Our laboratory customers fill 96-well plates one row at a time and are slow with single-channel tools. We need a hand-held, thumb-operated twelve-channel pipette for 30 to 300 µL.

1. It serves a whole row at once: twelve channels at 9 mm pitch, their ends level within 0.3 mm.
2. Any volume from 30 to 300 µL can be set in steps of 2 µL or finer, read as a number, and stays set in use.
3. Each channel delivers within 1% at 300 µL and 5% at 30 µL. After service, staff can correct the volume by at least 10 µL either way.
4. It takes standard disposable tips. These need a taper 4.75 mm across at the end, widening 0.07 mm per mm, and seat 7 mm deep. Their collars are wider than 6.4 mm. Users press with up to 60 N, which may land on one end channel.
5. The thumb needs at most 20 N to press for a draw. At least 30 µL of extra air then clears the tips, at no more than 40 N. The user must feel where one ends and the other begins.
6. One thumb press of at most 35 N throws off all twelve tips.
7. The row turns at least 270° relative to the hand, for left- and right-handed users, and stays where it is left.
8. At most 135 mm wide, 250 mm long and 250 g.
9. It survives steam at 121 °C for 20 minutes and wiping with 70% ethanol. Laboratory staff open it for cleaning and greasing with a small screwdriver.
10. We plan 20,000 a year. It is a premium product: accuracy comes before cost, but the part held in the hand should also serve our other channel counts.

We are an injection moulder with a small turning shop. Assembly is by hand, and seals and fasteners must be catalogue sizes.

## Design

**What the brief means in millimetres and newtons**

1. The hard number is 5% of 30 µL, or 1.5 µL in each channel. Tilt, end play and bending between thumb and piston all count against it.
2. The worst tip-mounting load is 60 N on an end channel, 49.5 mm from the axis. That puts 60 × 49.5 = 2,970 N mm into the joint between row and handle.

**Piston size and where the seal sits**

3. The piston is 5.05 mm across, an area of 20.0 mm², so 300 µL takes 15 mm of stroke. A 4 mm piston would need 24 mm, long for a thumb. A 6 mm piston with the same 1 mm seal cord needs a bore of about 8 mm. In a barrel 8.8 mm across, that leaves 0.4 mm of wall.
4. The seal stands still and the piston slides through it. A seal on the piston would need a true cylinder. A moulded bore with only 0.25° of draft opens by 0.08 mm a side over 18 mm, most of the 0.11 mm squeeze. An outside diameter can be skimmed instead: the PEI pistons are moulded, turned to ±0.009 mm and polished. That is ±0.36% of volume.
5. Each seal is a greased 5 × 1 EPDM O-ring in a 45° seat. A spring presses it through a support ring with 0.33 N/mm × 4.2 mm = 1.4 N, so the spring sets the squeeze and follows wear. A snapped cover ring holds the stack.
6. The PVDF tip cone is also the cylinder housing. An O-ring under its flange presses it against a housing rib, so one row of ribs sets all twelve heights. A 60 N push bears on about 6.6 mm² of flange, or 9 MPa.

**Keeping twelve pistons square**

7. One ground stem drives one bar. The stem runs in two bronze bushes whose outer ends are 43.7 mm apart, with at most 0.02 mm play. The end piston can then be out by 0.02 / 43.7 × 49.5 = 0.023 mm, or 0.5 µL, and by twice that if the bar flips from one lean to the other. With 0.04 mm play a flip would cost 1.8 µL, more than the whole 1.5 µL. A single 10 mm bush would allow 2 µL even without a flip.
8. The bar is an I-section in PPS-GF40, moulded over the stem. Piston heads sit in T-slots with 0.125 mm of side float, so pitch errors don't bend the pistons. A 2 N spring holds each head down.

**Setting the volume**

9. The spindle thread has 0.5 mm lead, so a turn is 10 µL and the first digit ring can turn with the spindle. A 1 mm lead would halve the turning, but the ring would then need twenty digits. The price is 27 turns from end to end.
10. A keyed nut rides on the spindle and meets a fixed upper stop. Turning the knob changes how far the knob stands above the first stop. A click spring drops into ten notches a turn, one for each µL. Two-tooth carries and pinions move the tens and hundreds rings. Ticks alone give no number, so each ring is laser-marked 0 to 9, in digits 2.8 mm high. With the tips to the left and the hook up, the volume reads from left to right.
11. The spindle's own stops lie 0.2 mm (4 µL) beyond each end of the range, so scatter in the parts can't cut off 30 or 300.

**Two stops that the thumb can tell apart**

12. The return spring gives 0.25 N/mm: 6.5 N at rest and 10.3 N after 15 mm. With an estimated 1.8 N of seal drag, the thumb needs 12 N.
13. There the knob meets a sleeve held up by a second spring, preloaded to 1.09 N/mm × 10.5 mm = 11.4 N. The force roughly doubles, which marks the first stop. A further 3 mm ends at 11.0 + 14.7 + 1.8 = 27.5 N.
14. The sleeve rests against a threaded calibration nut, which moves the first stop by 1 mm either way.

**A row that turns without end play**

15. Handle and manifold are separate, so the handle can serve other models and the manifold can be opened alone. A plain swivel with 0.1 mm of end play would cost 2 µL. Here a squeezed friction ring draws a cone on the neck into the adapter, with an estimated 60 N. An upper journal about 20 mm higher takes the tilt.
16. Just above the cone the neck is 12.8 mm outside and 7.1 mm inside. The end-channel load bends it to 2,970 × 6.4 / 1,193 = 16 MPa. The step to 10 mm below the upper journal sees about as much, at a sharp corner. PP-GF30 breaks near 80 MPa, so it carries single pushes; for daily use that corner needs a radius.
17. The neck swings 150° either way. Beyond that its dog drives the adapter's thread, so the manifold screws off by hand.

**Throwing off twelve tips**

18. A white shell slides 6 mm over the housing. Its bottom bar is bowed by about 1 mm over the row, so the middle tips let go first.
19. I allow 40 N for the tips and 4.9 N for the springs. A direct push would need 45 N and miss the limit. A pinion rolling between a rack on the body and one on the pusher halves this to 22 N, for 12 mm of thumb travel.
20. The rod presses on a round collar, so it works at any swivel angle.

**Making it**

- Body, housing, shell and collar: moulded PP-GF30. The body needs unscrewing cores for its two threads, and its bores are drafted from both ends. The housing halves part on a flat plane, with ribs as seats. Shell and housing share a material so that they grow together in steam.
- Grip and hook liner: TPE moulded over PP.
- Cones, pistons, seal supports and covers: 240,000 of each a year, so multi-cavity tools. Cones are gated on the free barrel, away from taper and seal.
- Volume nut: moulded PPS-GF40. Its fine thread is tapped.
- Digit rings: moulded in white PPSU, which a laser marks dark without ink.
- Spindle and stem: turned 303 stainless steel, the stem then ground. Bushes: turned phosphor bronze.
- Stems (3.988 to 3.996 mm) and bush bores (4.000 to 4.012 mm) are each sorted at mid-tolerance into a small and a large group, and paired like with like. That costs extra gauging, but keeps the play between 0.008 and 0.02 mm.
- Click spring: stamped from 0.15 mm stainless strip. Other springs are coiled.
- Bought: O-rings, four 1.8 × 10 tapping screws, pins, washers, E-clip and M2 nut.

**Putting it together**

1. From below, put spindle with volume nut, click spring and counter into the body. Index the counter to read 300 at about 0.4 turn short of the spindle's stop. Add the carry pinions from the side, then the window.
2. From above, add the blow-out spring, sleeve, calibration nut, finger hook and knob.
3. Put on the ejector rod with its pinion and spring, then snap on the pusher.
4. Build each channel and the stem with its return spring and two bushes of its own size group. Lay them in one housing half and close it with four screws.
5. Add shell, module spring, collar, adapter, friction ring, washer and clip.
6. Screw the manifold into the handle, leak-test it and calibrate by weighing.

**Check against the brief**

1. Pitch: met, 9 mm. Level ends: to be tested.
2. Steps: met, 1 µL. Reading as a number: met, by three laser-marked digits. The marks have no depth, so the model shows only the ticks. Holding in use: to be tested. Twenty-seven turns are slow.
3. Accuracy: to be tested. If the bar flips from one lean to the other within a stroke, an end channel loses up to 2 × 0.02 / 43.7 × 49.5 × 20 = 0.9 µL. That is 3% of 30 µL and leaves 2% for all other errors. This is the design's weakest point: if weighing shows more, the bushes must be bored to a closer tolerance. Whether the closely fitted stem still slides freely after steam also has to be tested. Correction: met, 20 µL either way.
4. Tips: taper met by size, to be held with a ring gauge. Seat depth: met, as the shell's bar starts 8 mm up. Collars: met, as its slots are only 6 mm wide. The 60 N load gives 9 MPa on the flange and 16 MPa in the neck; the housing between them and, once its corner has a radius, the neck's life under repeated pushes are to be tested.
5. Thumb forces: 12 N and 27.5 N by calculation, with a step of about 11 N to feel at the first stop; seal drag to be tested. Extra air: met, 60 µL, and 40 µL with the calibration nut fully down.
6. Ejection: 22 N estimated, to be tested, since tip grip varies. The collar is highly stressed, at an estimated 41 MPa if the tips need 60 N. That is about half of what breaks PP-GF30, so before release its ring must be thickened or its fatigue life worked out.
7. Swing: met, 300°. Staying put: to be tested.
8. Size and mass: met, 119 mm, 221 mm and 220 g.
9. Steam and ethanol: materials chosen for both; distortion to be tested. Opening: met for the manifold, which screws off by hand; clip, adapter and shell come off, then four screws with a small six-lobed screwdriver. Missed for taking out the spindle: the knob's M2 nut needs a nut driver, so the knob must get a screw or the buyer be asked to allow that tool. Tapping screws in plastic limit how often the housing can be reopened, also to be tested.
10. Shared handle: met, by the screwed adapter. Seals and fasteners: met, all in catalogue sizes. Cost: not costed.

design.py (build123d, millimetres) builds the pieces and their assembly, and ends with product, the parts list, where each made piece names the folder of its shop programs. Its other words: bodies: what moves as one, the first standing still; joins: how the copies of a body hold; joints: a tree, each at 0 in the pose drawn; stops: copies that meet at the end of a range; couples: gears, screws, belts and cables; followers: pushed along until they touch; springs: their two ends; order: each copy with the way it comes from, and how far; show: about six seconds of the product at work; stands: false if it is held, hung or bolted down; pushed: stays until it is moved on; bends: pressed aside as the other moves; yearly: how many are made in a year; spec: the ratings, loads, sizes and flows of such a product; tolerances: datums, sizes and fits that matter, by piece. Part 1 of 2:

FILE: design.py
"""Twelve-channel manual pipette, 30 to 300 uL.

Heights run along the pipette from the cones' ends. The hook points to +x, the window to +y.
"""
from functools import cache
from math import acos, cos, degrees, pi, radians, sin, sqrt, tan

from build123d import *


CUT, KEEP = Mode.SUBTRACT, Mode.INTERSECT
DRAFT, SNAP_PLAY = 0.6, 0.15  # a barb passes its catch by the play
CORNER_R, ROOT_R = 0.75, 0.4  # inside corners of the filled mouldings: between walls, and at ribs and steps
GATE_SINK = 0.5  # room for a gate's vestige

# Metering: 20 uL for each mm of stroke, 10 uL a turn
CHANNELS, PITCH = 12, 9
CHANNEL_X = [PITCH * (i - (CHANNELS - 1) / 2) for i in range(CHANNELS)]
PISTON_D, STROKE, BLOWOUT = 5.05, 15, 3
SPINDLE_D, LEAD, TURNS = 5, 0.5, 27
OVERRUN = 0.2  # the spindle's stops lie 4 uL beyond each end of the range
EJECT = 6  # travel of rod and shell; the pusher goes twice as far

# Channel
CONE_D, CONE_TAPER = 4.75, 0.07  # tip cone 200, held to 0.04 either way with a ring gauge
FLANGE_Z, FLANGE_H, FLANGE_R, BARREL_R = 16.5, 2, 4.25, 3.7
CORD, SQUEEZE, SEAL_SQUEEZE = 1, 0.2, 0.11  # O-rings at rest, and on the pistons
FLOOR_Z = FLANGE_Z - CORD * (1 - SQUEEZE)  # an O-ring on the floor presses each flange against its rib
SEAL_Z, SUPPORT_H, COVER_Z, CATCH_Z, CONE_TOP = 39.8, 0.9, 46.3, 47.7, 48.8
SEAL_HALF, SEAL_BORE_R = CORD * (1 - SEAL_SQUEEZE) / 2, 3.52
SUPPORT_Z = SEAL_Z + SEAL_HALF
PISTON_Z, BAR_Z, HEAD_Z, HEAD_H, HEAD_SPRING_Z = 37.5, 67.5, 68.7, 1.4, 63.5
BEAM_Z, BEAM_TOP, BEAM_WALL = 70.5, 77.1, 1.8

# Manifold
HOUSING_Z, NOTCH_Z, RIB_Z = 14, 80.3, 34.5
PANEL_X, PANEL_WALL, PANEL_GAP, FRAME_GAP, HOUSING_WALL = 51.2, 1.3, 0.25, 0.7, 1.5
BOW_Z, BOW_R = 8, 1250  # 1 to 2 above the collars of tips 200; the bowed bar strips the middle ones first
SCREWS = [(side * x, z) for x, z in ((55.8, 26.2), (49.9, 80.8)) for side in (-1, 1)]
SCREW_SEAT = 5.3
PEGS = [(-56.4, 43), (56.4, 43)]
COLLAR_Z, COLLAR_FLOOR, COLLAR_TOP = 92.6, 93.9, 95  # it turns clear of the gate's stub on the body's foot
TONGUE_X, TONGUE_TOP = 2.8, 95.2
CHEEK_Z, CHEEK_X, CHEEK_Y = NOTCH_Z + EJECT + 0.4, 14.9, 8  # the collar's cheeks, between the shell's panels

# Stem: ground steel in two bushes far apart, which keep the piston bar square
STEM_Z, CLIP_Z, STEM_TOP, CLIP_D, CLIP_T, CLIP_GROOVE, ANCHOR_Z = 71.8, 117, 141, 2.3, 0.6, 0.65, 1.5
BUSH_BORE, STEM_PLAY, BUSH_D, BUSH_H, BUSH_FLANGE_D, BUSH_FLANGE_H = 4, 0.004, 5.6, 3, 7, 1
STEM_D = BUSH_BORE - STEM_PLAY
RETURN_Z, RETURN_TOP, GUIDE_TOP, SPRING_ROOM_R = 81, CLIP_Z - 1, 121.7, 3.55
BUSH_TOPS = RETURN_Z, GUIDE_TOP

# Swivel: the squeezed friction ring draws the neck's cone into the adapter, so there is no end play
NECK_R, JOURNAL_R, PIVOT_R, LOCK_R, SWIVEL_PLAY = 7, 6.4, 5, 4.3, 0.07
ADAPTER_Z, NECK_CONE_H, ADAPTER_TOP, NECK_TOP = 94.3, 1, 115.8, 122.5
FRICTION_CORD, WASHER_T, NECK_CLIP_T = 2.5, 1, 1.6
WASHER_Z = ADAPTER_TOP + FRICTION_CORD * (1 - SQUEEZE)
LOCK_Z = WASHER_Z + WASHER_T
DOG_Z, DOG_H, DOG_W, SWING = 107, 6, 3, 150  # past its swing to either side, the manifold screws the adapter in or out

# Handle. Rows: height, reach to the hook's side and to the pusher's, half thickness, fullness
BODY_Z, RAIL_Z, SEAM_Z, BARB_Z, SPIGOT_TOP = 95.5, 111, 179, 188, 193
FOOT_ROWS = ((BODY_Z, 13.8, 15.6, 12.6, 0.3), (108, 16.2, 16.1, 12.3, 0.3))
GRIP_ROWS = (FOOT_ROWS[1], (112, 14.2, 16.3, 12.2, 0.5), (117, 13.1, 16.6, 12.1, 0.7), (124, 12.9, 16.9, 12, 0.8),
             (134, 13.4, 17.3, 12, 0.9), (148, 14.6, 17.9, 12, 1), (164, 16.2, 18.6, 12, 1), (SEAM_Z, 17, 19.3, 12, 1))
FLANK_FRONT, FLANK_BACK, BACK_X = 7.6, -8, -10.9
TUBE_R, BOSS_R, SPIGOT_R, HOOK_R = 10.8, 11.5, 10.3, 11.8
BARB_X = 2.2, 7.2
ADAPTER_D, CALIBRATION_D, ADAPTER_SEAT, ADAPTER_THREAD_TOP = 20, 18, 99.5, 106.5  # threads of pitch 1
BRAKE_CORD = 1.5  # behind each thread a dry O-ring locks it, in a smooth bore
ADAPTER_BRAKE_R, ADAPTER_BRAKE_Z, CALIBRATION_BRAKE_R, CALIBRATION_BRAKE_Z = 10.5, 97.5, 9.1, 191.2
WINDOW_Z, WINDOW_H, WINDOW_W, SIGHT_X, PRY_Z = 149.5, 55, 10.6, 4.5, 163.5
FINGER = (22, 188.5)  # centre of the hook's curve
PUSHER_Z, LIP_H, LIP_Y, GROOVE_Z, GROOVE_TOP = 106, 8, 7.35, 113, 177.5

# Plunger
NUT_Z, STOP_Z, WEB_TOP, CALIBRATION_Z, CALIBRATION_H, SLEEVE_WALL = 165, 170, 172, 185.5, 8, 1.5
CALIBRATION_THREAD_TOP, TRIM = 189.3, 1  # the first stop can be set by this much either way
TRIM_Z = CALIBRATION_Z - TRIM
GUIDES = 4
SLEEVE_Z = WEB_TOP + BLOWOUT
HEX_TOP = NUT_Z - OVERRUN  # the spindle's hexagon meets the volume nut above 300 uL
NOSE_Z = STOP_Z + TURNS * LEAD + OVERRUN  # the knob's nose lands on it below 30 uL
SHOULDER_Z = SLEEVE_Z + SLEEVE_WALL + STROKE
THREAD_TOP = NOSE_Z - 0.3
HEX_AF, SEAT_D, SEAT_FLAT, SEAT_CHAMFER, STUD_D, STUD_Z, SPINDLE_TOP, RELIEF = 6, 4.3, 1.5, 0.1, 2, 194.5, 199.5, 1.5
SPRING_WASHER_H = 0.5
KNOB_FLOOR, RING_Z, CAP_Z, KNOB_TOP, RIM_R, RIM_FLAT = 196.5, 215.2, 218.1, 219.9, 6.7, 5.8

# Counter and ejector gear
COUNTER_Z, RING_PITCH, DRUM_R, DRUM_H, UNITS_H, CARRY_H, LOCK_RIM_H = 125.4, 7.3, 7.9, 3.8, 5.4, 2.3, 0.9
UNITS_Z = COUNTER_Z + 2 * RING_PITCH
POST_R, POST_TOP, RING_PLAY, HUB_TOP = 4.95, UNITS_Z + 2.4, 0.06, RING_PITCH - CARRY_H - 0.1
BASE_R = 9.18
BASE_FLAT = BASE_R - GATE_SINK
COUNTER_MODULE, RING_TEETH, CARRY_TEETH, RING_TIP = 0.7, 20, 8, 7.5
AXLE_X, AXLE_Z, AXLE_L, PIN_D = -COUNTER_MODULE * (RING_TEETH + CARRY_TEETH) / 2, 126.5, 16, 1.5
CLICK_TOP, CLICK_T, CLICK_W, CLICK_Y, CREASE_H, CREASE_R = 146.3, 0.15, 2, 4.9, 2.1, 1.2  # each leaf presses with 0.5 to 1 N
CLICK_Z = CLICK_TOP - CLICK_T
DETENT_R, DETENT_H = 1.8, 0.4
MODULE, PINION_TEETH, PINION_W, PINION_X, PINION_Z, PIN_L = 0.5, 12, 8, -13.6, 174, 14
PINION_R = MODULE * PINION_TEETH / 2
ROD_EDGE, ROD_SPRING_X, ROD_SPRING_Z, ROD_SPRING_TOP, FORK_Z = -8.6, -12.5, 144.5, 163.5, 165

# Wire, outside diameter, active coils, free length, fitted length
SPRINGS = {
    "Return spring": (0.6, 6.7, 20, 61, RETURN_TOP - RETURN_Z),
    "Blow-out spring": (1, 14.2, 3.5, 22.5, CALIBRATION_Z - SLEEVE_WALL - WEB_TOP),
    "Module spring": (0.7, 16, 2.5, 24, COLLAR_Z - NOTCH_Z),
    "Ejector spring": (0.35, 2.8, 28, 24, ROD_SPRING_TOP - ROD_SPRING_Z),
    "Seal spring": (0.4, 6.5, 3, 9.4, COVER_Z - SUPPORT_Z - SUPPORT_H),
    "Piston spring": (0.4, 2.8, 8, 8, BEAM_Z - HEAD_SPRING_Z),
}


# ---------------------------------------------------------------- shared features

def turned(*points):
    """A solid of revolution through (radius, height) points."""
    with BuildPart() as solid:
        with BuildSketch(Plane.XZ):
            Polygon(*points, align=None)
        revolve()
    return solid.part


def disc(radius, z0, z1):
    return turned((0, z0), (radius, z0), (radius, z1), (0, z1))


def block(x, y, z):
    """A box between two limits on each axis; a single number stands for minus and plus."""
    spans = [sorted(v) if isinstance(v, tuple) else (-v, v) for v in (x, y, z)]
    return Solid.make_box(*(b - a for a, b in spans), Plane(tuple(a for a, _ in spans)))


def drafted(sketch, depth, plane=Plane.XY, angle=DRAFT, both=False):
    """A sketch raised from a plane, its walls leaning in by the draft."""
    with BuildPart() as solid:
        for face in sketch.faces():
            with BuildPart() as island:
                extrude(face, depth, dir=(0, 0, 1))
                draft([f for f in island.faces() if abs(f.normal_at().Z) < 0.5], Plane.XY, angle)
        if both:
            mirror(about=Plane.XY)
    return solid.part.moved(plane.location)


def rim_near(solid, radius, z):
    """The circular edge that passes nearest to a (radius, height) point."""
    return solid.edges().filter_by(GeomType.CIRCLE).sort_by_distance((radius, 0, z))[0]


def oval(reach, half, full=1):
    """Control points of half an oval: an ellipse at fullness 0, squarer at 1."""
    side = [(0, half), ((0.55 + full / 4) * reach, half), ((1.325 - full / 8) * reach, (0.7 + full / 5) * half)]
    return [(x, -y) for x, y in side] + side[::-1]


@cache
def handle_form(rows, ruled=False):
    sections = []
    for z, front, back, half, full in rows:
        sides = oval(front, half, full), oval(-back, -half, full)
        sections.append(Wire([Edge.make_bezier(*[(x, y, z) for x, y in side]) for side in sides]))
    return Solid.make_loft(sections, ruled)


def gear(module, teeth, tip, only=None):
    """Involute teeth, the first on +x, each thinned by a tenth of the module."""
    pitch_r, pressure = module * teeth / 2, radians(20)
    base, root = pitch_r * cos(pressure), pitch_r - 1.25 * module

    def flank(r):
        roll = acos(min(1, base / r))
        angle = (pi / 2 - 0.1) / teeth + tan(pressure) - pressure - tan(roll) + roll
        return r * cos(angle), r * sin(angle)

    with BuildSketch() as tooth:
        with BuildLine():
            Polyline((0, 0), flank(base))
            ThreePointArc(flank(base), flank((base + tip) / 2), flank(tip))
            Line(flank(tip), (flank(tip)[0], 0))
            mirror(about=Plane.XZ)
        make_face()
    with BuildSketch() as wheel:
        Circle(root)
        for k in only or range(teeth):
            add(tooth.sketch, rotation=360 * k / teeth)
    return wheel.sketch


def rack(way, teeth):
    """Teeth on one side of the ejector pinion, pointing along way * x."""
    line = PINION_X - way * PINION_R
    flank = [(way * h, MODULE * (pi / 4 - 0.05) - h * tan(radians(20))) for h in (-1.4 * MODULE, 0.8 * MODULE)]
    with BuildPart() as row:
        with BuildSketch(Plane.XZ):
            with Locations([(line, PINION_Z + (k + 0.5) * pi * MODULE) for k in teeth]):
                Polygon(*flank, *[(x, -z) for x, z in flank[::-1]], align=None)
        extrude(amount=PINION_W / 2, both=True)
    return row.part


# ---------------------------------------------------------------- channels

def make_tip_cone():
    shank_r, flange_top = (CONE_D + CONE_TAPER * HOUSING_Z) / 2, FLANGE_Z + FLANGE_H
    with BuildPart() as cone:
        add(turned((0, 0), (CONE_D / 2, 0), (shank_r, HOUSING_Z), (shank_r, FLANGE_Z), (FLANGE_R, FLANGE_Z),
                   (FLANGE_R, flange_top - 0.2), (FLANGE_R - 0.2, flange_top), (BARREL_R, flange_top), (BARREL_R, SEAL_Z - 3),
                   (4.4, SEAL_Z - 1.5), (4.4, CONE_TOP), (0, CONE_TOP)))
        fillet([cone.edges().sort_by(Axis.Z)[0], rim_near(cone, shank_r, FLANGE_Z)], 0.3)  # the end, and the shank's root
        add(cone_bore(), mode=CUT)
        add(block(1.4, 5, (CATCH_Z - 1.6, CATCH_Z)), mode=CUT)  # windows for the cover ring
    return cone.part


def cone_bore():
    """Air passage, cylinder, seal seat and spring room. The 45 degree seat turns the spring's force onto the piston"""
    apex = SEAL_Z - PISTON_D / 2 - SEAL_HALF * (1 + sqrt(2))
    return turned((0, 0), (0.8, 0), (1.3, 17), (2.6, 18.8), *[(r, apex + r) for r in (2.8, SEAL_BORE_R)], (3.6, CONE_TOP), (0, CONE_TOP))


def make_piston(stock=0):  # stock: what the moulding has for the lathe
    r, head, seat = PISTON_D / 2, HEAD_Z - PISTON_Z, HEAD_SPRING_Z - PISTON_Z
    with BuildPart() as piston:
        add(turned((0, 0), (r - 0.4, 0), (r + stock / 4, 0.8 + stock / 2), (r + stock, head), (3.4, head),
                   (3.4, head + HEAD_H), (0, head + HEAD_H)))
        add(turned((0, 0), (1, 0), (0, 1.7)), mode=CUT)  # takes the lathe's centre
        add(turned((0, 12), (0.9, 12), (1.05, seat), (1.45, seat), (1.52, head + HEAD_H), (0, head + HEAD_H)), mode=CUT)
    return piston.part


def make_support_ring():
    with BuildPart() as ring:
        add(disc(3.42, 0, SUPPORT_H))
        Hole(PISTON_D / 2 + 0.1)
        split(bisect_by=Plane.YZ.offset(SEAL_BORE_R - GATE_SINK), keep=Keep.BOTTOM)  # flat for the gate
    return ring.part


def make_cover_ring():
    catch = CATCH_Z - COVER_Z
    with BuildPart() as ring:
        add(turned((0, 0.2), (3.45, 0.2), (3.9, catch - 0.3), (3.9, catch), (0, catch)))
        add(block(1.2, 5, 5), mode=KEEP)  # two barbs
        add(disc(3.48, 0, CONE_TOP - COVER_Z))
        Hole(PISTON_D / 2 + 0.125)
    return ring.part


def make_piston_bar():
    """Moulded over the stem, whose foot is its origin."""
    end, flange = CHANNEL_X[-1] + 7.3, BEAM_Z + BEAM_WALL
    lowered = Pos(0, 0, -STEM_Z)
    with BuildSketch() as comb:
        with Locations((0, BAR_Z)):
            Rectangle(2 * end, flange - BAR_Z, align=(Align.CENTER, Align.MIN))
        with Locations([(x, BEAM_Z) for x in CHANNEL_X]):  # T-slots let the pistons float sideways
            Rectangle(7.2, BEAM_Z - HEAD_Z, align=(Align.CENTER, Align.MAX), mode=CUT)
            Rectangle(PISTON_D + 0.25, 5, align=(Align.CENTER, Align.MAX), mode=CUT)
        with Locations((0, BEAM_TOP)):  # an I-beam, so that the outer pistons don't lag
            Rectangle(2 * CHANNEL_X[-1], BEAM_WALL, align=(Align.CENTER, Align.MAX))
    with BuildPart() as ramps:  # they press a piston's spring down as it slides in
        with BuildSketch(Plane.YZ):
            Polygon((1.8, 0), (4, 0), (4, 1), align=None)
            mirror(about=Plane.YZ)
        extrude(amount=1.8, both=True)
    with BuildPart() as bar:
        add(lowered * drafted(comb.sketch, 4, Plane.XZ, both=True))
        add(lowered * block(CHANNEL_X[-1] - 0.5, 1, (flange - 0.5, BEAM_TOP - 0.5)))  # web
        add(lowered * disc(3.8, flange - 0.5, BEAM_TOP - 0.5))  # hub
        with Locations([(x, 0, BEAM_Z - STEM_Z) for x in CHANNEL_X]):
            add(ramps.part, mode=CUT)
        add(make_stem(), mode=CUT)
    return bar.part


def make_stem():
    with BuildPart() as stem:
        add(disc(STEM_D / 2, 0, STEM_TOP - STEM_Z))
        chamfer(stem.edges().filter_by(GeomType.CIRCLE), 0.5)
        for z, width, root in stem_grooves():
            add(turned((root / 2, z), (STEM_D, z), (STEM_D, z + width), (root / 2, z + width)), mode=CUT)
    return stem.part


def stem_grooves():
    """Height above the stem's foot, width and root diameter: one anchors the bar, one takes the clip."""
    return (ANCHOR_Z, 2 * CLIP_GROOVE, 3.2), (CLIP_Z + CLIP_T - CLIP_GROOVE - STEM_Z, CLIP_GROOVE, CLIP_D)


def make_guide_bush():
    with BuildPart() as bush:
        add([disc(BUSH_D / 2, -BUSH_H, 0), disc(BUSH_FLANGE_D / 2, -BUSH_FLANGE_H, 0)])
        Hole(BUSH_BORE / 2)
        chamfer(bush.edges(Select.LAST).sort_by(Axis.Z)[0], 0.2)
    return bush.part


def make_spring_support():
    with BuildPart() as support:
        add(disc(SPRING_ROOM_R - 0.25, 0, CLIP_Z - RETURN_TOP))
        Hole(BUSH_BORE / 2 + 0.05)
    return support.part


# ---------------------------------------------------------------- manifold

def half_thickness(x, z):
    """The manifold's faces are crowned, and taper toward the cones."""
    return 8.5 + 0.016 * z - 1.4 * (x / PANEL_X) ** 2


@cache
def crown(inset):
    with BuildPart() as slab:
        for z in (0, 100):
            with BuildSketch(Plane.XY.offset(z)):
                with BuildLine():
                    arcs = [ThreePointArc([(s * x, s * (half_thickness(x, z) - inset)) for x in (64, 0, -64)]) for s in (1, -1)]
                    Line(arcs[0] @ 1, arcs[1] @ 0)
                    Line(arcs[1] @ 1, arcs[0] @ 0)
                make_face()
        loft(ruled=True)
    return slab.part


def symmetric(points, radii):
    """A face from the right half of its outline, with a radius at each inner point."""
    with BuildSketch() as face:
        with BuildLine():
            FilletPolyline(*points, radius=radii)
            mirror(about=Plane.YZ)
            for x, y in (points[0], points[-1]):
                Line((-x, y), (x, y))
        make_face()
    return face.sketch


def panel_outline(gap=0):
    points = [(54, 13), (PANEL_X, 14.3), (PANEL_X, 71.6 + gap), (15.6, 77.1 + gap), (14.4, 97)]
    return symmetric([(x + gap, z) for x, z in points], [3 - gap, 8 + gap, 8 - gap])


def neck_flare():
    return turned((0, 0), (70, 0), (70, 80), (18, 87.3), (15, 88.3), (12.8, 89.4), (11.4, 90.6), (10.7, 91.7), (10.5, COLLAR_Z), (0, COLLAR_Z))


@cache
def housing_room():
    inside = symmetric([(56.8, FLOOR_Z), (57.7, 50), (57.1, 83.5), (18, 85.4)], [400, 10])
    with BuildSketch() as rooms:
        add(inside)
        with Locations((0, NOTCH_Z + 8)):  # roof under the neck
            Rectangle(37, 20, mode=CUT)
        with Locations([(x, z + 3) for x, z in SCREWS[2:]]):
            SlotCenterToCenter(6, 4, rotation=90, mode=CUT)
        with Locations([(x + (3 if x > 0 else -3), z) for x, z in SCREWS[:2] + PEGS]):
            SlotCenterToCenter(6, 4, mode=CUT)
    with BuildSketch() as ribs:  # they seat the cones
        with Locations((0, FLANGE_Z + FLANGE_H), (0, RIB_Z)):
            Rectangle(130, 1.6, align=(Align.CENTER, Align.MIN))
    with BuildSketch() as beam:  # beside the piston bar it leads the neck's bending into the wall
        with Locations((0, NOTCH_Z)):
            RectangleRounded(30, 7, 1, align=(Align.CENTER, Align.MAX))
    with BuildPart() as hollow:
        add(drafted(rooms.sketch, 8, Plane.XZ))
        add(crown(PANEL_WALL + PANEL_GAP + HOUSING_WALL), mode=KEEP)
        fillet(hollow.edges().filter_by_position(Axis.Y, -8, -1), CORNER_R)
        add([drafted(ribs.sketch, 8, Plane.XZ, -DRAFT), drafted(beam.sketch, 4, Plane.XZ.offset(4.5), -DRAFT)], mode=CUT)
        fillet(hollow.edges(Select.NEW).filter_by_position(Axis.Y, -8, -1), ROOT_R)
        add([disc(BUSH_D / 2 - 0.02, NOTCH_Z - 3, NECK_TOP),  # the halves pinch the bushes
             disc(SPRING_ROOM_R, RETURN_Z - BUSH_FLANGE_H, GUIDE_TOP - BUSH_H),
             disc(SPRING_ROOM_R, GUIDE_TOP - BUSH_FLANGE_H - 0.1, GUIDE_TOP)])
        with Locations([(x, 0) for x in CHANNEL_X]):
            add([disc(2.95, HOUSING_Z - 0.5, FLANGE_Z), disc(BARREL_R + 0.08, FLANGE_Z + 1, RIB_Z + 3)])
    return hollow.part


def neck():
    lock_top = LOCK_Z + NECK_CLIP_T
    with BuildPart() as post:
        add(turned((0, NOTCH_Z - 1), (NECK_R, NOTCH_Z - 1), (NECK_R, ADAPTER_Z), (JOURNAL_R, ADAPTER_Z + NECK_CONE_H),
                   (JOURNAL_R - 0.11, DOG_Z - 2), (PIVOT_R, DOG_Z), (PIVOT_R, LOCK_Z - 0.2), (LOCK_R, LOCK_Z - 0.2), (LOCK_R, lock_top),
                   (PIVOT_R, lock_top), (PIVOT_R, NECK_TOP - 0.4), (PIVOT_R - 0.4, NECK_TOP), (0, NECK_TOP)))
        fillet(rim_near(post, JOURNAL_R, ADAPTER_Z + NECK_CONE_H), 1)
    return post.part


@cache
def housing_half():
    outline = symmetric([(58.6, HOUSING_Z), (59.6, 50), (59, 85.3), (23.5, 87.1), (17.5, 89.1), (12, 89.1)], [400, 12, 14, 6])
    with BuildPart() as bed:
        add(crown(PANEL_WALL + PANEL_GAP))
        split(bisect_by=Plane((0, 0, NOTCH_Z), z_dir=(0, -tan(radians(DRAFT)), 1)), keep=Keep.BOTTOM)
    with BuildPart() as recess:  # the shell slides in it
        add(drafted(panel_outline(FRAME_GAP), 12, Plane.XZ, -DRAFT))
        add(bed.part, mode=CUT)
        fillet(recess.edges(Select.NEW).filter_by_position(Axis.Y, -9, -1), ROOT_R)
    with BuildPart() as half:
        add(drafted(outline, 12, Plane.XZ))
        add(crown(0), mode=KEEP)
        fillet([e for e in half.edges() if e.bounding_box().max.Y < -5 and e.center().Z > HOUSING_Z + 1], 3.5)
        add(recess.part, mode=CUT)
        on_crown = half.edges().filter_by(lambda e: abs(e.center().Y + half_thickness(e.center().X, e.center().Z)) < 0.05)
        fillet(on_crown.filter_by(lambda e: recess.part.distance_to(e.center()) < 0.01), 0.5)
        add(neck())
        split(bisect_by=Plane.XZ)
        add(housing_room(), mode=CUT)
    return half.part


def make_front_housing():
    with BuildSketch() as notches:  # the lower screws' seats run out through the edge
        with Locations([(x + (2 if x > 0 else -2), z) for x, z in SCREWS[:2]]):
            Rectangle(4, 3.6)
    with BuildPart() as half:
        add(housing_half())
        with Locations(Plane.XZ):
            with Locations(SCREWS):
                add(turned((0, 0), (1.1, 0), (1.03, SCREW_SEAT), (1.9, SCREW_SEAT), (2.05, 10), (0, 10)), mode=CUT)
            with Locations(PEGS):
                add(disc(1.1, 0, 2.5), mode=CUT)
        add(drafted(notches.sketch, 4, Plane.XZ.offset(SCREW_SEAT), -2), mode=CUT)
    return half.part


def make_back_housing():
    with BuildPart() as half:
        add(housing_half())
        with Locations(Plane.XZ):
            with Locations(SCREWS):
                add(disc(0.72, 0, 5.5), mode=CUT)
            with Locations(PEGS):
                add(turned((0, 0), (1, 0), (1, 1.5), (0.7, 2), (0, 2)))
        with BuildSketch(Plane.XY.offset(DOG_Z + DOG_H)):  # dog that drives the adapter
            Circle(JOURNAL_R - 0.2)
            with Locations((0, -JOURNAL_R)):
                Rectangle(DOG_W, 4, mode=KEEP)
        extrude(amount=-DOG_H - 2)
    return half.part


def bar_outline(inset, z, bowed):
    """A line round the shell's bottom bar."""
    x_end = 54.5
    side = [Vector(x, half_thickness(x, z) - inset, z + bowed * x * x / (2 * BOW_R)) for x in (x_end, 0, -x_end)]
    with BuildLine() as line:
        for s in (1, -1):
            Bezier([(s * (x_end + x), s * y, side[0].Z) for x, y in oval(4 - inset, side[0].Y)])
            ThreePointArc([(s * p.X, s * p.Y, p.Z) for p in side])
    return line.wire()


def above_bow(z):
    return Solid.make_cylinder(BOW_R, 40, Plane((0, -20, z + BOW_R), x_dir=(0, 0, 1), z_dir=(0, 1, 0)))


def shell_room():
    with BuildSketch() as plan:
        Polygon((56.6, -3), (56.6, 3), (50, 10), (-50, 10), (-56.6, 3), (-56.6, -3), (-50, -10), (50, -10), align=None)
    with BuildPart() as room:
        add(drafted(plan.sketch, 95, Plane.XY.offset(5), -DRAFT))
        add(crown(PANEL_WALL), mode=KEEP)
        add(above_bow(BOW_Z + 1.5), mode=KEEP)
        fillet(room.edges().filter_by_position(Axis.Z, BOW_Z, HOUSING_Z), CORNER_R)
        with BuildSketch(Plane.XY.offset(BOW_Z - 0.5)):  # narrower than a tip's collar, with room along the row
            with Locations([(x, 0) for x in CHANNEL_X]):
                SlotOverall(6.6, 6)
        extrude(amount=HOUSING_Z - BOW_Z)
    return room.part


def make_ejector_shell():
    with BuildPart() as panels:
        add(neck_flare())
        split(bisect_by=Plane.XY.offset(COLLAR_Z - SNAP_PLAY), keep=Keep.BOTTOM)
        add(block(TONGUE_X, 12, (85, TONGUE_TOP)))
        add(crown(0), mode=KEEP)
        with BuildSketch(Plane.XZ):
            add(panel_outline())
            with Locations((0, HOUSING_Z + 4)):  # guide pads
                Rectangle(2 * PANEL_X + 0.7, 8)
        extrude(amount=12, both=True, mode=KEEP)
    with BuildPart() as shell:
        add(Solid.make_loft([bar_outline(1.1, BOW_Z - 0.5, 0), bar_outline(0, BOW_Z + 1.8, 1), bar_outline(-0.5, BOW_Z + 2.5, 1),
                             bar_outline(-0.5, BOW_Z + 3.1, 1), bar_outline(0.15, HOUSING_Z, 0)], ruled=True))
        add(above_bow(BOW_Z), mode=KEEP)
        add(panels.part)
        add(shell_room(), mode=CUT)
        with BuildSketch(Plane.YZ):  # barbs that catch in the collar
            Polygon((9.5, COLLAR_FLOOR), (10.6, COLLAR_FLOOR), (10.6, COLLAR_FLOOR + 0.4), (9.9, TONGUE_TOP - 0.1),
                    (9.5, TONGUE_TOP - 0.1), align=None)
            mirror(about=Plane.YZ)
        extrude(amount=TONGUE_X - 0.3, both=True)
    return shell.part


def collar_bore():
    """The spring's seat, and a slot for the shell's tongues"""
    with BuildSketch() as slot:
        Rectangle(2 * TONGUE_X + 0.5, 20.4)
    with BuildPart() as bore:
        add(drafted(slot.sketch, COLLAR_FLOOR - CHEEK_Z, Plane.XY.offset(CHEEK_Z)))
        add(turned((0, CHEEK_Z), (8.52, CHEEK_Z), (8.45, COLLAR_Z), (NECK_R + 0.15, COLLAR_Z), (NECK_R + 0.15, COLLAR_FLOOR), (0, COLLAR_FLOOR)))
    return bore.part


def make_ejector_collar():
    with BuildPart() as collar:
        add([block((s * 4.6, s * CHEEK_X), CHEEK_Y, (CHEEK_Z, COLLAR_Z)) for s in (-1, 1)])  # they leave the panels room to unclip
        add(neck_flare(), mode=KEEP)  # the neck's flanks belong to the collar, so that the shell leaves its core
        add(turned((0, COLLAR_Z), (13, COLLAR_Z), (13.5, COLLAR_Z + 0.4), (13.5, COLLAR_Z + 1.1), (13.1, COLLAR_Z + 1.8),
                   (13.1, COLLAR_TOP), (11.2, COLLAR_TOP), (11.1, COLLAR_FLOOR), (0, COLLAR_FLOOR)))
        add(block(20, 12.8, (CHEEK_Z, COLLAR_TOP)), mode=KEEP)  # a flat on each face
        add(collar_bore(), mode=CUT)
    return collar.part


def brake_groove(bore_r, z):
    root = bore_r - BRAKE_CORD * (1 - SQUEEZE)
    return turned((root, z - 1), (11, z - 1), (11, z + 1), (root, z + 1))


def make_neck_adapter():
    ceiling, bore = DOG_Z + DOG_H + 0.3, JOURNAL_R + 0.1
    with BuildSketch() as dog:  # what the neck's dog leaves standing at both ends of its swing
        with Locations((0, -JOURNAL_R)):
            Rectangle(2 * DOG_W, 4)
        Circle(PIVOT_R + 0.2, mode=CUT)
        for side in (-1, 1):
            Rectangle(DOG_W, 20, rotation=side * SWING, mode=CUT)
        Circle(NECK_R, mode=KEEP)
    with BuildPart() as adapter:
        add(turned((0, ADAPTER_Z), (8.1, ADAPTER_Z), (8.55, ADAPTER_Z + 0.6), (8.55, BODY_Z), (0, BODY_Z)))  # keeps the shell's tongues latched
        add([disc(ADAPTER_BRAKE_R - 0.1, BODY_Z, ADAPTER_SEAT), disc(ADAPTER_D / 2, BODY_Z, ADAPTER_THREAD_TOP), disc(9.2, BODY_Z, ADAPTER_TOP)])
        add(brake_groove(ADAPTER_BRAKE_R, ADAPTER_BRAKE_Z), mode=CUT)
        add(turned((0, ADAPTER_Z), (NECK_R, ADAPTER_Z), (JOURNAL_R, ADAPTER_Z + NECK_CONE_H), (0, ADAPTER_Z + NECK_CONE_H)), mode=CUT)
        add(turned((0, ADAPTER_Z), (bore, ADAPTER_Z), (bore - 0.18, ceiling), (0, ceiling)), mode=CUT)
        add(disc(PIVOT_R + SWIVEL_PLAY, ceiling, ADAPTER_TOP), mode=CUT)
        add(drafted(dog.sketch, DOG_H, Plane.XY.offset(ceiling - DOG_H), -DRAFT))
    return adapter.part


def make_neck_clip():
    throat = LOCK_R - 0.3
    with BuildPart() as clip:
        with BuildSketch():
            Circle(7.8)
            Circle(LOCK_R + 0.03, mode=CUT)
            Polygon((0, -throat), (3, -throat), (8, -4.8), (8, 4.8), (3, throat), (0, throat), align=None, mode=CUT)
        extrude(amount=NECK_CLIP_T)
        split(bisect_by=Plane((3, 0, NECK_CLIP_T), z_dir=(0.16, 0, 1)), keep=Keep.BOTTOM)  # its tips wedge the washer down
    return clip.part


# ---------------------------------------------------------------- handle

def bore_section(z, play=0):
    """The body's bore, round with two flats; it widens downward by the draft."""
    wider = (STOP_Z - z) * tan(radians(DRAFT)) - play
    with BuildSketch() as section:
        Circle(8.7 + wider)
        Rectangle(2 * (7.95 + wider), 20, mode=KEEP)
        with Locations([(side * (5.3 + wider), 8.55 + SNAP_PLAY + wider) for side in (-1, 1)]):  # ledges for the window's barbs
            Rectangle(3, 3, mode=CUT)
    return section.sketch


@cache
def lower_bore():
    with BuildSketch() as guides:
        with PolarLocations(8.8, GUIDES):
            Rectangle(4, 2.4)
    with BuildPart() as bore:
        add(drafted(bore_section(COUNTER_Z), STOP_Z - COUNTER_Z, Plane.XY.offset(COUNTER_Z)))
        add(drafted(guides.sketch, 25, Plane.XY.offset(CLICK_TOP), -DRAFT), mode=CUT)  # key the nut, back the click spring
        roots = bore.edges(Select.NEW).filter_by_position(Axis.Z, CLICK_Z + 1, STOP_Z - 1)
        fillet(roots, ROOT_R + 0.1)
        fillet(bore.edges().group_by(Axis.Z)[-1], ROOT_R)
        add(turned((0, ADAPTER_THREAD_TOP + 1), (9.43, ADAPTER_THREAD_TOP + 1), (9.25, COUNTER_Z), (0, COUNTER_Z)))
    return bore.part


def adapter_socket():
    r, top = ADAPTER_BRAKE_R, ADAPTER_THREAD_TOP + 1
    return turned((0, BODY_Z), (r + 0.3, BODY_Z), (r + 0.02, BODY_Z + 0.6), (r - 0.02, ADAPTER_SEAT), (ADAPTER_D / 2, ADAPTER_SEAT),
                  (ADAPTER_D / 2, top), (0, top))


def upper_bore():
    r, mouth = CALIBRATION_D / 2, CALIBRATION_BRAKE_R
    with BuildPart() as bore:
        add(turned((0, STOP_Z), (3.5, STOP_Z), (3.55, WEB_TOP), (8.3, WEB_TOP), (8.44, TRIM_Z), (r, TRIM_Z), (r, CALIBRATION_THREAD_TOP),
                   (mouth - 0.02, CALIBRATION_THREAD_TOP), (mouth + 0.02, SPIGOT_TOP - 0.5), (mouth + 0.3, SPIGOT_TOP), (0, SPIGOT_TOP)))
        fillet(rim_near(bore, r, WEB_TOP), CORNER_R)
    return bore.part


@cache
def grip_zone():
    """All that lies in front of the body's flanks and of its tube."""
    with BuildPart() as zone:
        for y, lean in ((-13, 0), (0, 0.2), (13, 0)):
            with BuildSketch(Plane.XZ.offset(y).shift_origin((lean, -y, lean))):
                with BuildLine():
                    edge = Bezier((FLANK_FRONT, 140), (FLANK_FRONT, 118), (8.2, 112), (10, 110.5), (18, 107.6))
                    Polyline(edge @ 1, (25, 107.6), (25, 182), (FLANK_FRONT, 182), edge @ 0)
                make_face()
        loft(ruled=True)
        add(disc(TUBE_R, 100, 185), rotation=(0, 0, 180), mode=CUT)
    return zone.part


@cache
def handle_blank():
    """The outside of body and grip together."""
    with BuildSketch() as rails:
        Polygon((-7, -8.3), (-7, 8.3), (BACK_X + 1, 8.3), (BACK_X, 7.1), (BACK_X, -7.1), (BACK_X + 1, -8.3), align=None)
    with BuildPart() as barbs:  # they hold the hook
        add(turned((0, BARB_Z), (SPIGOT_R + 0.5, BARB_Z), (SPIGOT_R + 0.5, BARB_Z + 0.6), (SPIGOT_R - 0.1, BARB_Z + 3), (0, BARB_Z + 3)))
        add(block(BARB_X[0], 12, 200), mode=CUT)
        add(block(BARB_X[1], 12, 200), mode=KEEP)
    with BuildPart() as blank:
        add([handle_form(FOOT_ROWS), handle_form(GRIP_ROWS)])
        split(bisect_by=Plane.YZ.offset(FLANK_BACK))
        add([disc(BOSS_R, BODY_Z, RAIL_Z), disc(SPIGOT_R, SEAM_Z, SPIGOT_TOP), barbs.part.moved(Pos(0, 0, SNAP_PLAY))])
        extrude(rails.sketch.moved(Pos(0, 0, RAIL_Z)), SEAM_Z - RAIL_Z, dir=(0, 0, 1))
        fillet(rim_near(blank, SPIGOT_R, SEAM_Z), ROOT_R)
    return blank.part


def window_blank(gap=0):
    """The pane before it is crowned; with a gap, its recess."""
    with BuildPart() as pane:
        with BuildSketch(Plane.XZ.offset(-10.6)):
            with Locations((0, WINDOW_Z)):
                RectangleRounded(WINDOW_W + 2 * gap, WINDOW_H + 2 * gap, 1.5 + gap)
        extrude(amount=-3)
        fillet(pane.edges().group_by(Axis.Y)[0], ROOT_R)
    return pane.part


def window_peg(radius, length):
    return Solid.make_cylinder(radius, length, Plane((0, 10.6, STOP_Z + 1), z_dir=(0, -1, 0)))


def window_tongue(gap=0):
    """Keeps the counter in the handle while the manifold is off"""
    return block(1.5 + gap, (8 - 3 * gap, 10.8), (COUNTER_Z - 2.8 - gap, COUNTER_Z - 1.6 + gap))


def foot_pocket():
    """Cores out the body's foot"""
    with BuildSketch() as pocket:
        SlotArc(Edge.make_circle(12.1, start_angle=-45, end_angle=45), 1.25)
    with BuildPart() as core:
        add(drafted(pocket.sketch, 11, Plane.XY.offset(BODY_Z)))
        fillet(core.edges().group_by(Axis.Z)[-1], ROOT_R)
    return core.part


def lip_grooves():
    """The pusher's lips run in them"""
    with BuildPart() as grooves:
        with BuildSketch(Plane.XY.offset(GROOVE_Z)):
            with Locations((FLANK_BACK, LIP_Y - 0.3)):
                RectangleRounded(1.5, 2, ROOT_R, align=(Align.MAX, Align.MIN))
            mirror(about=Plane.XZ)
        extrude(amount=GROOVE_TOP - GROOVE_Z, dir=(0, 0, 1))
    return grooves.part


def make_body():
    with BuildPart() as body:
        add(handle_blank())
        add([grip_zone(), adapter_socket(), lower_bore(), upper_bore(), foot_pocket(), lip_grooves()], mode=CUT)
        # Window: recess, sight, pry notch, and holes for peg and tongue
        add(window_blank(0.1), mode=CUT)
        add(block(SIGHT_X, (5, 12), (COUNTER_Z - 1.5, CLICK_TOP - 0.5)), mode=CUT)
        add(block((-6.6, -5), (10.6, 13), (PRY_Z - 1.5, PRY_Z + 1.5)), mode=CUT)
        add([window_peg(0.95, 1.6), window_tongue(0.2)], mode=CUT)
        # Opening for the carry pinions, and a keyhole seat whose throat keeps their axle
        add(block((-12, -7), 3.8, (AXLE_Z + 2.3, AXLE_Z + AXLE_L - 2.3)), mode=CUT)
        with BuildSketch(Plane.XY.offset(AXLE_Z - 0.1)):
            throat = [(AXLE_X, PIN_D / 2 - 0.05), (AXLE_X - 0.4, PIN_D / 2 - 0.05), (BACK_X, PIN_D / 2 + 0.2)]
            Polygon(*throat, *[(x, -y) for x, y in throat[::-1]], align=None)
        extrude(amount=AXLE_L + 0.2, mode=CUT)
        with Locations((AXLE_X, 0)):
            add(disc(PIN_D / 2 + 0.01, AXLE_Z - 0.1, AXLE_Z + AXLE_L + 0.1), mode=CUT)
        # Fixed rack, and the ledge of the ejector spring
        add(block((-12, PINION_X + PINION_R + 1.25 * MODULE), PINION_W / 2 + 0.3, (FORK_Z, PINION_Z + 3.2)), mode=CUT)
        add(rack(-1, range(-5, 2)))
        add(block((ROD_SPRING_X - 1.3, BACK_X), 1.4, (ROD_SPRING_Z - 1.5, ROD_SPRING_Z)))
    return body.part


def make_grip():
    with BuildPart() as grip:
        add(handle_form(GRIP_ROWS))
        add(grip_zone(), mode=KEEP)
    return grip.part


def make_window():
    with BuildPart() as window:
        add(window_blank())
        with Locations((0, -38)):  # crowned like the flank
            add(disc(50, 0, 200), mode=KEEP)
        with BuildSketch(Plane.XY.offset(UNITS_Z - 2.9)):  # snap legs, with sloping backs that let go when pried
            Polygon((SIGHT_X - 1.15, 11), (SIGHT_X - 1.15, 7), (SIGHT_X - 0.3, 6.5), (SIGHT_X - 0.05, 6.5), (SIGHT_X + 0.25, 7.05),
                    (SIGHT_X - 0.05, 7.35), (SIGHT_X - 0.05, 11), align=None)
            mirror(about=Plane.YZ)
        extrude(amount=2.6)
        add(window_peg(0.99, 1.4))
        chamfer(window.edges(Select.LAST).sort_by(Axis.Y)[0], 0.3)
        add(window_tongue())
    return window.part


def arch_section(points, y, factor, *corners):
    """A curve at y, scaled about the finger, and closed by straight lines through the corners."""
    curve = Edge.make_spline([(FINGER[0] + (x - FINGER[0]) * factor, y, FINGER[1] + (z - FINGER[1]) * factor) for x, z in points])
    return Wire([curve, *Wire.make_polygon([curve @ 1, *[(x, y, z) for x, z in corners], curve @ 0], close=False).edges()])


def finger_room():
    under = [(FLANK_FRONT, 176), (FLANK_FRONT, 182), (FLANK_FRONT, 188), (8, 192.5), (10, 196.9), (16.2, 200.3), (25.6, 200.3),
             (31.5, 196.6), (34.8, 189.5), (36, 176)]
    return Solid.make_loft([arch_section(under, y, factor) for y, factor in ((-13, 1), (0, 0.975), (13, 1))], ruled=True)


@cache
def hook_blank():
    plan = [(FLANK_BACK, 11.45), (0, 12), (FLANK_FRONT, 11.45), (16, 10.5), (26, 8.9), (32, 7.2), (36, 5)]
    top = [(-14, 195.2), (1.5, 199.9), (11.4, 202.8), (19, 204), (27.8, 202.9), (33.8, 198.4), (36.4, 193), (37.1, FINGER[1])]
    with BuildPart() as hook:
        with BuildSketch(Plane.XY.offset(SEAM_Z)):
            with BuildLine():
                edge = Spline(*plan, (39.6, 0), *[(x, -y) for x, y in plan[::-1]])
                Line(edge @ 1, edge @ 0)
            make_face()
            Circle(HOOK_R)
        extrude(amount=30, dir=(0, 0, 1))
        add(Solid.make_loft([arch_section(top, y, factor, (25, FINGER[1]), (25, 175), (-14, 175))
                             for y, factor in ((-13, 0.99), (0, 1.04), (13, 0.99))]), mode=KEEP)
        crest = hook.faces().sort_by(lambda face: face.center().Z)[-1]
        fillet(crest.edges().sort_by(SortBy.LENGTH)[-2:], 1.2)
        with BuildPart(mode=CUT):
            add(finger_room())
            add(disc(HOOK_R, 170, 210), rotation=(0, 0, 180), mode=CUT)
    return hook.part


def hook_socket():
    return turned((0, SEAM_Z), (SPIGOT_R + ROOT_R, SEAM_Z), (SPIGOT_R + 0.17, SEAM_Z + ROOT_R),
                  (SPIGOT_R + 0.04, SPIGOT_TOP + 0.3), (0, SPIGOT_TOP + 0.3))


def hook_well():
    """The knob sinks into it; four notches form the catches for the body's barbs"""
    with BuildSketch() as notches:
        with GridLocations(sum(BARB_X), 0, 2, 1):
            Rectangle(BARB_X[1] - BARB_X[0] + 0.2, 24)
        Circle(SPIGOT_R + 0.6, mode=KEEP)
    with BuildPart() as well:
        add(drafted(notches.sketch, 22, Plane.XY.offset(BARB_Z), -DRAFT))
        add(turned((0, BARB_Z), (9.3, BARB_Z), (9.55, BARB_Z + 22), (0, BARB_Z + 22)))
    return well.part


def make_finger_hook():
    with BuildPart() as hook:
        add(hook_blank())
        add([hook_socket(), hook_well()], mode=CUT)
    return hook.part


@cache
def liner_form():
    """A saddle for the finger. Each row: a point inside the hook, the crest, half the width."""
    rows = [((4, SEAM_Z), (17, SEAM_Z), 11.6), ((4.5, 184), (15, 184), 11.5), ((5.5, 190.5), (13.5, 189), 11.4),
            ((8.3, 198), (14.6, 194.2), 11), ((16, 201.3), (17.9, 197.8), 10.2), ((25.8, 201.3), (25.1, 198.5), 8.6),
            ((32.2, 197.2), (30.5, 195.5), 6.8), ((34.4, 193), (32.6, 192.1), 5.5), ((35.6, 189), (33.9, 188.8), 4.4)]
    sections = []
    for (x0, z0), (x1, z1), half in rows:
        edge = Edge.make_bezier(*[(x0 + u * (x1 - x0), y, z0 + u * (z1 - z0)) for u, y in oval(1, half, 0.5)])
        sections.append(Wire([edge, Edge.make_line(edge @ 1, edge @ 0)]))
    return Solid.make_loft(sections)


def make_hook_liner():
    with BuildPart() as liner:
        add(liner_form())
        add(disc(HOOK_R, 170, 210), rotation=(0, 0, 180), mode=CUT)
        add(finger_room(), mode=KEEP)
    return liner.part


# ---------------------------------------------------------------- ejector

LIPS = [(side, z) for side in (-1, 1) for z in (GROOVE_Z + 2 * EJECT, GROOVE_TOP - LIP_H)]


def back_form(half, *rows, ruled=False):
    """Rows: height and reach to the pusher's side."""
    return handle_form(tuple((z, 5, back, half, 1) for z, back in rows), ruled)


def thumb_pad(lower):
    """All that lies under the pusher's sloping top."""
    with BuildPart() as under:
        with BuildSketch(Plane.XZ):
            with BuildLine():
                edge = ThreePointArc((-6, 196.9 - lower), (-16, 195.5 - lower), (-26, 193 - lower))
                Polyline(edge @ 1, (-26, 100), (-6, 100), edge @ 0)
            make_face()
        extrude(amount=14, both=True)
    return under.part


@cache
def pusher_room(wall=1.4):
    with BuildPart() as room:
        add(back_form(12 - wall, (PUSHER_Z - 1, 16.05 - wall), (185, 19.5 - wall), (191, 22 - wall), (198, 22 - wall), ruled=True))
        add(thumb_pad(wall + 0.4), mode=KEEP)
    return room.part


def back_plane(x):
    """Looks away from the body; its y is the height."""
    return Plane((x, 0, 0), x_dir=(0, -1, 0), z_dir=(-1, 0, 0))


def rail_groove(side, z):
    """Behind each of the pusher's lips, for the body's rail. The lower pair is a little wider"""
    with BuildSketch() as groove:
        Polygon(*[(x, side * y) for x, y in ((-9.3, 6.5), (-9.3, 8.5), (-10.05, 8.5), (-12.3, 6.5))][::side], align=None)
        if z < WINDOW_Z:
            offset(amount=0.1, kind=Kind.INTERSECTION)
    return drafted(groove.sketch, LIP_H + 0.4, Plane.XY.offset(z - 0.2))


def make_pusher():
    rim, root = FLANK_BACK - 0.2, PINION_X - PINION_R - 1.25 * MODULE
    bed = (PINION_Z - 3, PINION_Z + 9.5)
    with BuildSketch() as pads:  # four lips
        with Locations([(side * (LIP_Y + 2.5), z + LIP_H / 2) for side, z in LIPS]):
            Rectangle(5, LIP_H - 0.04)
    with BuildPart() as room:
        add(pusher_room())
        add(drafted(pads.sketch, 12, back_plane(FLANK_BACK), -DRAFT), mode=CUT)
        add(block((-22, root), PINION_W / 2, bed), mode=CUT)  # flat bed of the rack
        add(block((root, PINION_X), PINION_W / 2 + 0.5, bed))
    with BuildPart() as pusher:
        add(back_form(12, (PUSHER_Z, 16.1), (SEAM_Z, 19.3)))
        add(back_form(12, (SEAM_Z, 19.3), (183, 19.6), (186, 20.7), (189, 22.9), (192, 24.2), (195, 24), (198, 23)))
        add(thumb_pad(0), mode=KEEP)
        add(room.part, mode=CUT)
        split(bisect_by=Plane.YZ.offset(rim), keep=Keep.BOTTOM)
        add([disc(HOOK_R + 0.25, 190, 200), *[rail_groove(*lip) for lip in LIPS]], mode=CUT)
        add(rack(1, range(-1, 6)))
    return pusher.part

def rod_room():
    """What the rod leaves free for the body, the carry pinions and its spring"""
    face = BACK_X - 0.2
    with BuildSketch() as pocket:
        with Locations((0, ROD_SPRING_TOP)):
            Rectangle(3.3, SPRINGS["Ejector spring"][3] + 0.5, align=(Align.CENTER, Align.MAX))
    with BuildSketch() as slot:  # through it a blade lifts the spring's foot over the body's ledge
        with Locations((0, ROD_SPRING_Z + 1.5)):
            Rectangle(1.6, 8.5, align=(Align.CENTER, Align.MAX))
    with BuildPart() as room:
        add([block((face, 0), 12, (RAIL_Z - 0.2, SEAM_Z)), disc(BOSS_R + 0.2, COLLAR_TOP, RAIL_Z + EJECT + 0.5)])
        with Locations((AXLE_X, 0)):
            add(disc(3.9, AXLE_Z, AXLE_Z + AXLE_L + EJECT - 2))
        add([drafted(pocket.sketch, 3, back_plane(face)), drafted(slot.sketch, 6, back_plane(face))])
    return room.part


def make_ejector_rod():
    with BuildSketch() as outline:
        with Locations((0, COLLAR_TOP)):
            for width, top in ((22, RAIL_Z - 0.2), (2 * LIP_Y - 0.5, FORK_Z), (PINION_W + 4.3, PINION_Z + 2.5)):
                Rectangle(width, top - COLLAR_TOP, align=(Align.CENTER, Align.MIN))
        with Locations((0, FORK_Z + 10)):  # fork for the pinion
            Rectangle(PINION_W + 0.4, 20, mode=CUT)
    with BuildPart() as rod:
        add(back_form(10.3, (94, 13.3), (PUSHER_Z, 14.4), (132, 15.5), (178, 16.8), ruled=True))
        add(drafted(outline.sketch, 10, back_plane(ROD_EDGE)), mode=KEEP)
        add(rod_room(), mode=CUT)
        with Locations(Pos(PINION_X, 0, PINION_Z) * Rot(90, 0, 0)):
            Cylinder(PIN_D / 2 - 0.02, 20, mode=CUT)  # the pusher's walls keep the pin from walking out
    return rod.part


def make_ejector_pinion():
    with BuildPart() as pinion:
        extrude(gear(MODULE, PINION_TEETH, PINION_R + MODULE), PINION_W / 2, both=True)
        Hole(PIN_D / 2 + 0.08)
    return pinion.part


# ---------------------------------------------------------------- plunger

def spindle_profile():
    """Radius and height from the stud's end down to the hexagon, with chamfers and thread reliefs."""
    stud, seat, thread = STUD_D / 2, SEAT_D / 2, SPINDLE_D / 2
    return [(stud - 0.3, SPINDLE_TOP), (stud, SPINDLE_TOP - 0.3), (stud, STUD_Z + RELIEF), (stud - 0.25, STUD_Z + RELIEF), (stud - 0.25, STUD_Z),
            (seat - SEAT_CHAMFER, STUD_Z), (seat, STUD_Z - SEAT_CHAMFER), (seat, THREAD_TOP), (thread - 0.3, THREAD_TOP),
            (thread, THREAD_TOP - 0.3), (thread, HEX_TOP + RELIEF), (thread - 0.35, HEX_TOP + RELIEF), (thread - 0.35, HEX_TOP)]


def make_spindle():
    with BuildPart() as spindle:
        with BuildSketch(Plane.XY.offset(STEM_TOP)):
            RegularPolygon(HEX_AF / 2, 6, major_radius=False)
        extrude(amount=HEX_TOP - STEM_TOP)
        add(turned((0, SPINDLE_TOP), *spindle_profile(), (0, HEX_TOP)))
        add(turned((2.5, STEM_TOP), (4, STEM_TOP), (4, STEM_TOP + 1.5)), mode=CUT)
        add(block((SEAT_FLAT, 3), 3, (NOSE_Z + 1, STUD_Z)), mode=CUT)  # flat that the knob drives
    return spindle.part


def make_volume_nut(bore=SPINDLE_D):
    top = STOP_Z - NUT_Z
    with BuildPart() as nut:
        add(turned((0, 0), (4.2, 0), (4.4, top - 2.2), (7.7, top - 2.2), (7.7, top), (0, top)))
        with BuildSketch(Plane.XY.offset(top)):
            add(bore_section(STOP_Z, 0.15))
        extrude(amount=-2.2)
        add(block(7.3, 9, 6), mode=KEEP)  # room for the gate's stub
        with PolarLocations(8, GUIDES):
            add(block(2, 1.55, 6), mode=CUT)
        fillet(nut.edges().filter_by_position(Axis.Z, top - 2, top), ROOT_R)  # clear of the bore's round corners
        Hole(bore / 2)
    return nut.part


def make_blowout_sleeve():
    top = CALIBRATION_Z - SLEEVE_Z
    with BuildPart() as sleeve:
        add(turned((0, 0), (5.6, 0), (5.8, top - SLEEVE_WALL), (8.2, top - SLEEVE_WALL), (8.2, top), (7.2, top),
                   (7, top - 0.5), (4.5, top - 0.5), (4.25, SLEEVE_WALL), (0, SLEEVE_WALL)))
        add(turned((0, 0), (3.25, 0), (3.25, SLEEVE_WALL - 0.6), (3.6, SLEEVE_WALL), (0, SLEEVE_WALL)), mode=CUT)  # leads the knob in
        add(block((7.8, 9), 9, (0, top)), mode=CUT)  # room for the gate's stub
    return sleeve.part


def make_calibration_nut():
    with BuildPart() as nut:
        add(turned((4.12, 0), (CALIBRATION_D / 2, 0), (CALIBRATION_D / 2, CALIBRATION_H), (4.2, CALIBRATION_H)))
        add(brake_groove(CALIBRATION_BRAKE_R, CALIBRATION_BRAKE_Z - CALIBRATION_Z), mode=CUT)
        with PolarLocations(6.05, 8):  # for the calibration key
            add(turned((0, 2), (0.9, 2), (1, CALIBRATION_H), (0, CALIBRATION_H)), mode=CUT)
    return nut.part


def make_knob():
    with BuildPart() as seat:  # its ceiling bears on the spindle's end face
        add(disc(SEAT_D / 2 + 0.05, NOSE_Z, STUD_Z))
        add(block((SEAT_FLAT + 0.05, 3), 3, (NOSE_Z + 1.5, 200)), mode=CUT)
        add(disc(STUD_D / 2 + 0.1, NOSE_Z, KNOB_FLOOR))
    with BuildPart() as knob:
        add(turned((0, NOSE_Z), (2.95, NOSE_Z), (3.1, NOSE_Z + 0.4), (3.1, SHOULDER_Z), (4, SHOULDER_Z), (4, 212.6), (4.8, 213),
                   (7.5, RING_Z - 0.8), (7.5, RING_Z), (RIM_R, RING_Z), (RIM_R, CAP_Z), (RIM_R - 0.4, CAP_Z),
                   (RIM_R - 0.4, CAP_Z + 0.8), (RIM_R, CAP_Z + 0.8), (RIM_R, KNOB_TOP - 0.4), (RIM_R - 0.4, KNOB_TOP),
                   (4.9, KNOB_TOP), (4.8, RING_Z), (3.25, 213.6), (3.09, KNOB_FLOOR), (0, KNOB_FLOOR)))  # takes a nut driver
        add(seat.part, mode=CUT)
        add([block(8, (s * RIM_FLAT, s * 8), (RING_Z, KNOB_TOP)) for s in (-1, 1)], mode=CUT)  # key the ring
    return knob.part


def make_knob_ring():
    top = CAP_Z - RING_Z - 0.1
    with BuildSketch() as bore:
        Circle(RIM_R + 0.05)
        Rectangle(20, 2 * (RIM_FLAT + 0.05), mode=KEEP)
    with BuildPart() as ring:
        add(turned((0, 0), (7.7, 0), (8.4, 0.9), (8.85, 2), (8.9, top), (0, top)))
        extrude(bore.sketch, top, mode=CUT)
    return ring.part


def make_knob_cap():
    inside = KNOB_TOP - CAP_Z
    with BuildPart() as cap:
        add(turned((0, 0), (8.7, 0), (8.6, inside + 1.4), (0, inside + 1.4)))
        fillet(cap.edges().sort_by(Axis.Z)[-1], 1.6)
        add(turned((0, 0), (RIM_R, 0), (RIM_R - 0.3, 0.35), (RIM_R - 0.3, 0.45), (RIM_R + 0.08, 0.83),
                   (RIM_R + 0.08, inside), (0, inside)), mode=CUT)  # snap bead, ramped both ways
        add(block(2.5, (7.7, 9), 0.8), mode=CUT)  # pry notch
    return cap.part


# ---------------------------------------------------------------- counter

def post(z0, z1, play=0):
    """The drafted post that the rings turn on, between two heights above its foot."""
    return turned((0, z0), *[(POST_R + play - z * tan(radians(DRAFT)), z) for z in (z0, z1)], (0, z1))
